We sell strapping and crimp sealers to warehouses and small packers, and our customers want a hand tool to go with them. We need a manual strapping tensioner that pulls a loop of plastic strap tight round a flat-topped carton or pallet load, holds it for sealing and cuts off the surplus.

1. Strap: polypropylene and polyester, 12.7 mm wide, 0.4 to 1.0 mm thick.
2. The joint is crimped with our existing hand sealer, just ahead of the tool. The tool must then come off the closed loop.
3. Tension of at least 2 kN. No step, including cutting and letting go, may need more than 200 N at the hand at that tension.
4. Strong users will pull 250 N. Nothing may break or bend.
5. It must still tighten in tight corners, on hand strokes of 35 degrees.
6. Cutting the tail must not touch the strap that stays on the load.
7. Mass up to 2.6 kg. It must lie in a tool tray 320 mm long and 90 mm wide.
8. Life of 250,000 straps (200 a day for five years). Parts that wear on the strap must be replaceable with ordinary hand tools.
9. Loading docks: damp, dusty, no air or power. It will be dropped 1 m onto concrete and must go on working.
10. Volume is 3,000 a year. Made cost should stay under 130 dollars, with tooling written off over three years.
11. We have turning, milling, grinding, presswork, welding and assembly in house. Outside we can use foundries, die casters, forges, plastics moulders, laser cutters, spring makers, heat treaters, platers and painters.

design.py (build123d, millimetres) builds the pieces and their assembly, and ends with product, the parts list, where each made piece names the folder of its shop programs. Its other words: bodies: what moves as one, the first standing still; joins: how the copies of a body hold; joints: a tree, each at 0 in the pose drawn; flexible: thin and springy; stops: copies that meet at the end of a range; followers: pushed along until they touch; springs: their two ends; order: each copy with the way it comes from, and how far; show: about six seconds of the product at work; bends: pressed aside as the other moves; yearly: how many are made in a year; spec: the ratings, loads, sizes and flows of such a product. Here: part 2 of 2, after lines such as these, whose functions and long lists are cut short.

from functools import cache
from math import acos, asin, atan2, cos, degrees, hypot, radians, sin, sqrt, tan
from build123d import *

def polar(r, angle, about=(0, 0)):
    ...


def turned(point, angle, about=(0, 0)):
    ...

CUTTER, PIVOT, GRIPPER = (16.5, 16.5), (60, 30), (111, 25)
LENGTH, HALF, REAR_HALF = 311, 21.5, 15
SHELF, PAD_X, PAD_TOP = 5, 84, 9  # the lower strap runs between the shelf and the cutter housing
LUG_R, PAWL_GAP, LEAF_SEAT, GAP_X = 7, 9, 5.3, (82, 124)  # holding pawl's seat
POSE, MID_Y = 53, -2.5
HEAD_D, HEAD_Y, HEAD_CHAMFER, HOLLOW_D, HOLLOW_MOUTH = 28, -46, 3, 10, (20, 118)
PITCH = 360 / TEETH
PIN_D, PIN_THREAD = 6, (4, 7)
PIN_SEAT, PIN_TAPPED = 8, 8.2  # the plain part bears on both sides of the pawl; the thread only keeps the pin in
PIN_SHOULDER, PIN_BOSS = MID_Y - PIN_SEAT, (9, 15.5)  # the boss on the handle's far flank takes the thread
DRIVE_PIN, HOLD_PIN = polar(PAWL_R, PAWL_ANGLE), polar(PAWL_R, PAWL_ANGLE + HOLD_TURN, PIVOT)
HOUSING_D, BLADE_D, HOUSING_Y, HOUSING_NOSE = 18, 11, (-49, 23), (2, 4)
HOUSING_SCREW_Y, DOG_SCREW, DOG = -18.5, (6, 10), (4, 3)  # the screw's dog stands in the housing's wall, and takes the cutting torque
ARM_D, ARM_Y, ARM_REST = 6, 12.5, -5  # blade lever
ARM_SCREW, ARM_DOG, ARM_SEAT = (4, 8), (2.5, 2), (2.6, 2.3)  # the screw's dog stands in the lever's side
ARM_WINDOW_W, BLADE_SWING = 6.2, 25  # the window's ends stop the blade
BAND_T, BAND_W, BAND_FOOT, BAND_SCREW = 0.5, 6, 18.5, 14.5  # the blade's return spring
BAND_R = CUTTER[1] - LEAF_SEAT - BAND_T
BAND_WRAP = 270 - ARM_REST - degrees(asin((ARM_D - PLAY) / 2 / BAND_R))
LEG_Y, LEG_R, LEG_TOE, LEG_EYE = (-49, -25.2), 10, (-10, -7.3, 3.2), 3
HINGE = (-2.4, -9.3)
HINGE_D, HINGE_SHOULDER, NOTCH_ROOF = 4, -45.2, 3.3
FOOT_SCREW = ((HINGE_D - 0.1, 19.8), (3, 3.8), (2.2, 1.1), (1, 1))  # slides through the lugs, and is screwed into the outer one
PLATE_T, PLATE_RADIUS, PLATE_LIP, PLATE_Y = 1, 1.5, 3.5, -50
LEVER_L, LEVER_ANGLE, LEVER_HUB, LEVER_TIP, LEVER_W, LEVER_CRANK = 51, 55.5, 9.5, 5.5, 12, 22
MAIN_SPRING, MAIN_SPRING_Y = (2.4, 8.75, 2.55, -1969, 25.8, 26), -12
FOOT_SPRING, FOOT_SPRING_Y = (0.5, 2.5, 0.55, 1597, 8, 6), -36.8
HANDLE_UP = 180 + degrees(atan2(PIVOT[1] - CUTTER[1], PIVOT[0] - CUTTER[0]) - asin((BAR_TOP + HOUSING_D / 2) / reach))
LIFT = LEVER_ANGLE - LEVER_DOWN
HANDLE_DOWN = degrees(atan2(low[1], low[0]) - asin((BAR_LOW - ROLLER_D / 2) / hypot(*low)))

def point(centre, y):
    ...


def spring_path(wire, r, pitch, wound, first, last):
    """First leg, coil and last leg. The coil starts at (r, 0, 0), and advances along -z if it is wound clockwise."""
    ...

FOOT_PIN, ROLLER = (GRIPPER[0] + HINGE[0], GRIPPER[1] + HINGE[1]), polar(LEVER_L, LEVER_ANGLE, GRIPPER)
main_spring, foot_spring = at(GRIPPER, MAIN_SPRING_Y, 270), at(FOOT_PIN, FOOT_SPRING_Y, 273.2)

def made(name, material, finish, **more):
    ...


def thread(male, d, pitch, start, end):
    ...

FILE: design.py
def tips(place, sizes):
    first, _, last = spring_path(*sizes)
    return [list((place * Pos(p)).position) for p in (first @ 0, last @ 1)]


def way(angle):
    return point(polar(1, angle), 0)


def hinge(name, on, centre, **more):
    return {"name": name, "type": "hinge", "on": on, "moves": name, "at": point(centre, MID_Y), "axis": NEAR, **more}

def put(copies, direction, travel, **more):
    return {"put": copies.split(", "), "from": direction, "travel": travel, **more}


NEAR, FAR, UP, DOWN = [0, -1, 0], [0, 1, 0], [0, 0, 1], [0, 0, -1]
ALLOY, BLACK = "alloy steel 42CrMo4", "blackened steel"
TENSION, HAND, STRAP_Y = 3300, 250, -32  # newtons in the strap; newtons by hand, which give that with friction; the strap's middle
CUT_TORQUE = 12000  # N mm on the blade, for polyester strap 12.7 x 1
SQUEEZE, STROKE = HANDLE_DOWN - POSE, 4 * PITCH
main_tips, foot_tips = tips(main_spring, MAIN_SPRING), tips(foot_spring, FOOT_SPRING)

product = {
    "name": "Windlass strap tensioner with cutter",
    "yearly": 3000,
    "pieces": {
        **made("Base", "ductile iron", "#1b1b1c paint",
               threads=[thread(False, 4, 0.7, point(HOLD_PIN, PIN_SHOULDER), point(HOLD_PIN, PIN_SHOULDER - PIN_TAPPED)),
                        thread(False, 6, 1, [CUTTER[0], HOUSING_SCREW_Y, 0], [CUTTER[0], HOUSING_SCREW_Y, CUTTER[1] - HOUSING_D / 2])]),
        **made("Handle", "aluminium A380", "#a3170f paint",
               threads=[thread(False, 4, 0.7, [*DRIVE_PIN, -PIN_SEAT], [*DRIVE_PIN, -PIN_BOSS[1]])]),
        **made("Guide plate", "stainless steel 420", "stainless steel"),
        **made("Large windlass bush", "cast iron", "cast iron"),
        **made("Small windlass bush", "brass C360", "brass"),
        **made("Flanged gripper bush", "brass C360", "brass"),
        **made("Plain gripper bush", "brass C360", "brass"),
        **made("Large handle bush", "brass C360", "brass"),
        **made("Small handle bush", "brass C360", "brass"),
        **made("Windlass", ALLOY, BLACK),
        **made("Ratchet wheel", ALLOY, BLACK),
        **made("Pawl", ALLOY, BLACK),
        **made("Pawl pin", ALLOY, BLACK, threads=[thread(True, 4, 0.7, [0, 0, 0], [0, 0, PIN_THREAD[1]])]),
        **made("Drive leaf spring", "spring steel", BLACK, flexible=True),
        **made("Holding leaf spring", "spring steel", BLACK, flexible=True),
        **made("Nose hook", ALLOY, BLACK),
        **made("Cutter housing", "case-hardening steel 16MnCr5", BLACK),
        **made("Blade", "case-hardening steel 16MnCr5", "steel"),
        **made("Blade lever", ALLOY, BLACK),
        **made("Gripper shaft", ALLOY, BLACK),
        **made("Gripper leg", ALLOY, BLACK, threads=[thread(False, 3, 0.5, [*HINGE, -HINGE_SHOULDER], [*HINGE, -LEG_Y[0]])]),
        **made("Gripper foot", ALLOY, "steel"),
        **made("Foot spring", "spring steel", "steel", flexible=True),
        **made("Release lever", "steel C45", BLACK),
        **made("Roller", "stainless steel 420", "stainless steel"),
        **made("Spring sleeve", "free-cutting steel 11SMnPb30", BLACK),
        **made("Main spring", "spring steel", BLACK),
        **made("Blade spring", "spring steel", BLACK, flexible=True),
        **made("Foot pin", ALLOY, "steel", threads=[thread(True, 3, 0.5, [0, 0, 0], [0, 0, FOOT_SCREW[1][1]])]),
        "Leaf screw": {"bought": "ISO4762 M3x5"},
        "Plate screw": {"bought": "ISO7380 M3x5"},
        "Housing screw": {"bought": "dog-point set screw ISO 4028 M6x10, 45H", "material": ALLOY, "finish": BLACK,
                          "threads": [thread(True, 6, 1, [0, 0, DOG[1] - DOG_SCREW[1]], [0, 0, 0])]},
        "Blade screw": {"bought": "dog-point set screw ISO 4028 M4x8, 45H", "material": ALLOY, "finish": BLACK,
                        "threads": [thread(True, 4, 0.7, [0, 0, ARM_DOG[1] - ARM_SCREW[1]], [0, 0, 0])]},
        "Hook pin": {"bought": "spring pin ISO 8752 6x10", "material": "spring steel", "finish": BLACK},
        "Leg pin": {"bought": "spring pin ISO 8752 4x18", "material": "spring steel", "finish": BLACK},
        "Lever pin": {"bought": "spring pin ISO 8752 4x18", "material": "spring steel", "finish": BLACK},
        "Roller axle": {"bought": "coiled spring pin ISO 8750 5x12", "material": "spring steel", "finish": "steel"},
        "Retaining ring": {"bought": "circlip DIN 471 16x1", "material": "spring steel", "finish": BLACK, "flexible": True},
    },
    "bodies": {
        "frame": ["Base-1"],
        "handle": ["Handle-1", "Large handle bush-1", "Small handle bush-1", "Nose hook-1", "Hook pin-1", "Pawl pin-1",
                   "Drive leaf spring-1", "Leaf screw-1"],
        "windlass": ["Windlass-1", "Ratchet wheel-1", "Retaining ring-1"],
        "drive pawl": ["Pawl-1"],
        "holding pawl": ["Pawl-2"],
        "blade": ["Blade-1", "Blade lever-1", "Blade screw-1"],
        "gripper": ["Gripper shaft-1", "Gripper leg-1", "Leg pin-1", "Foot pin-1", "Foot spring-1", "Release lever-1", "Lever pin-1", "Roller axle-1"],
        "foot": ["Gripper foot-1"],
        "roller": ["Roller-1"],
    },
    "joins": [  # The threaded pins and all screws also have thread-locker
        *[[f"{bush} bush-1", "Base-1", "press"] for bush in ("Large windlass", "Small windlass", "Flanged gripper", "Plain gripper")],
        *[[f"{bush} handle bush-1", "Handle-1", "press"] for bush in ("Large", "Small")],
        # Spring pins are 0.3 to 0.5 oversize, and are drawn as driven
        ["Hook pin-1", "Handle-1", "press"], ["Hook pin-1", "Nose hook-1", "press"],
        ["Leg pin-1", "Gripper leg-1", "press"], ["Leg pin-1", "Gripper shaft-1", "press"],
        ["Lever pin-1", "Release lever-1", "press"], ["Lever pin-1", "Gripper shaft-1", "press"],
        ["Roller axle-1", "Release lever-1", "press"],
    ],
    "joints": [
        hinge("handle", "frame", PIVOT, range=[SQUEEZE, HANDLE_UP - POSE], holds_by="hand", posed=True),  # let go, it sinks onto the roller
        hinge("windlass", "frame", PIVOT, holds_by=["Pawl-2", "Ratchet wheel-1"]),
        # A tooth lifts a pawl by 5.5 degrees; a tool can lift it further than its range
        hinge("drive pawl", "handle", turned(DRIVE_PIN, POSE, PIVOT), range=[-8, 0]),
        hinge("holding pawl", "frame", HOLD_PIN, range=[-8, 0]),
        hinge("blade", "frame", CUTTER, range=[0, BLADE_SWING]),
        hinge("gripper", "frame", GRIPPER, range=[-LIFT, 0]),
        hinge("foot", "gripper", FOOT_PIN, range=[0, LIFT]),
        hinge("roller", "gripper", ROLLER),
    ],
    "stops": [
        {"joint": "handle", "at": HANDLE_UP - POSE, "between": ["Handle-1", "Cutter housing-1"]},
        {"joint": "handle", "at": SQUEEZE, "between": ["Handle-1", "Roller-1"]},
        {"joint": "gripper", "at": -LIFT, "between": ["Roller-1", "Base-1"]},
        {"joint": "gripper", "at": 0, "between": ["Gripper foot-1", "Guide plate-1"]},
        {"joint": "blade", "at": 0, "between": ["Blade lever-1", "Cutter housing-1"]},
    ],
    "followers": [
        {"joint": "drive pawl", "between": ["Pawl-1", "Ratchet wheel-1"], "toward": 1},
        {"joint": "holding pawl", "between": ["Pawl-2", "Ratchet wheel-1"], "toward": 1},
        {"joint": "blade", "between": ["Blade lever-1", "Nose hook-1"], "toward": -1},
        {"joint": "gripper", "between": ["Roller-1", "Handle-1"], "toward": 1},
        {"joint": "foot", "between": ["Gripper foot-1", "Guide plate-1"], "toward": 1},
    ],
    "bends": [["Drive leaf spring-1", "Pawl-1"], ["Holding leaf spring-1", "Pawl-2"]],
    "springs": [
        {"copy": "Main spring-1", "from": ["frame", main_tips[0]], "to": ["gripper", main_tips[1]]},
        {"copy": "Foot spring-1", "from": ["foot", foot_tips[0]], "to": ["gripper", foot_tips[1]]},
        {"copy": "Blade spring-1", "from": ["frame", [CUTTER[0] + BAND_FOOT, ARM_Y, LEAF_SEAT]],
         "to": ["blade", point(polar(BAND_R, 270 - BAND_WRAP, CUTTER), ARM_Y)]},
    ],

    "order": [
        {"put": ["Base-1"]},
        put("Large windlass bush-1, Flanged gripper bush-1", NEAR, 45),
        put("Small windlass bush-1, Plain gripper bush-1", FAR, 15),
        put("Guide plate-1", NEAR, 35),
        put("Plate screw-1", NEAR, 40),
        put("Pawl-2", UP, 55),
        put("Pawl pin-2", FAR, 40),
        put("Holding leaf spring-1, Blade spring-1", UP, 55),
        put("Leaf screw-2, Leaf screw-3", UP, 60),
        {"group": "lever", "steps": [{"put": ["Release lever-1"]}, put("Roller-1", way(LEVER_ANGLE), 20), put("Roller axle-1", NEAR, 20)]},
        {"group": "coil", "steps": [{"put": ["Spring sleeve-1"]}, put("Main spring-1", NEAR, 20)]},
        {"group": "leg", "steps": [
            {"put": ["Gripper leg-1"]}, put("Foot spring-1", DOWN, 15), put("Gripper foot-1", DOWN, 15), put("Foot pin-1", FAR, 30),
            put("Gripper shaft-1", FAR, 30), put("Leg pin-1", [1, 0, 0], 25)]},
        put("@coil", UP, 50),
        put("@lever", UP, 50),
        put("@leg", NEAR, 80),
        put("Lever pin-1", way(LEVER_ANGLE + 90), 30),  # The main spring is wound up by 40 degrees for this, and is drawn so throughout
        put("Cutter housing-1", NEAR, 80),
        put("Housing screw-1", DOWN, 15),
        put("Blade-1", FAR, 80),
        {"put": ["Blade lever-1"], "path": [point(polar(15, ARM_REST), 0), [0, -3, 0], [0, 0, 50]]},
        put("Blade screw-1", FAR, 15),
        {"group": "hook", "steps": [{"put": ["Nose hook-1"]}, put("Hook pin-1", NEAR, 15)]},  # The hook lies flat on the anvil
        {"group": "fork", "steps": [
            {"put": ["Handle-1"]}, put("Large handle bush-1", NEAR, 15), put("Small handle bush-1", FAR, 15),
            put("@hook", FAR, 15),  # A flat anvil in the empty fork backs the cheek
            put("Drive leaf spring-1", way(POSE - 90), 60), put("Leaf screw-1", way(POSE - 90), 30),
            put("Pawl-1", way(POSE - 90), 60), put("Pawl pin-1", NEAR, 30), put("Ratchet wheel-1", way(POSE + 200), 60)]},
        put("@fork", UP, 60, aside={"Pawl-2": [2.5, 0, 0]}),  # The holding pawl is swung back on its pin
        put("Windlass-1", NEAR, 80),
        put("Retaining ring-1", FAR, 10),
    ],
    "spec": {
        "size": [LENGTH, None, None], "grams": 2360,
        "work": [{"drive": "handle", "by": "arm", "out": "windlass", "travel": 60, "newtons": TENSION * HEAD_D / 2},
                 {"drive": "handle", "by": "arm", "out": "blade", "travel": 21, "newtons": CUT_TORQUE}],
        "loads": [{"joint": "handle", "newtons": HAND},
                  {"on": "Windlass-1", "newtons": TENSION, "way": [-1, 0, 0], "at": [PIVOT[0], STRAP_Y, PIVOT[1] - HEAD_D / 2]},
                  {"on": "Gripper foot-1", "newtons": TENSION, "way": [1, 0, 0], "at": [FOOT_PIN[0] - 3, STRAP_Y, PAD_TOP + PLATE_T]}],
    },
    "show": [
        {"move": {"handle": STROKE, "windlass": STROKE}, "seconds": 1},
        {"move": {"handle": -PITCH}, "seconds": 0.9},
        {"move": {"handle": STROKE, "windlass": 2 * STROKE + PITCH}, "seconds": 1.2},
        {"move": {"handle": -2 * PITCH}, "seconds": 1},
        {"move": {"handle": SQUEEZE}, "seconds": 1},
        {"move": {"handle": 0}, "seconds": 1},
    ],
}
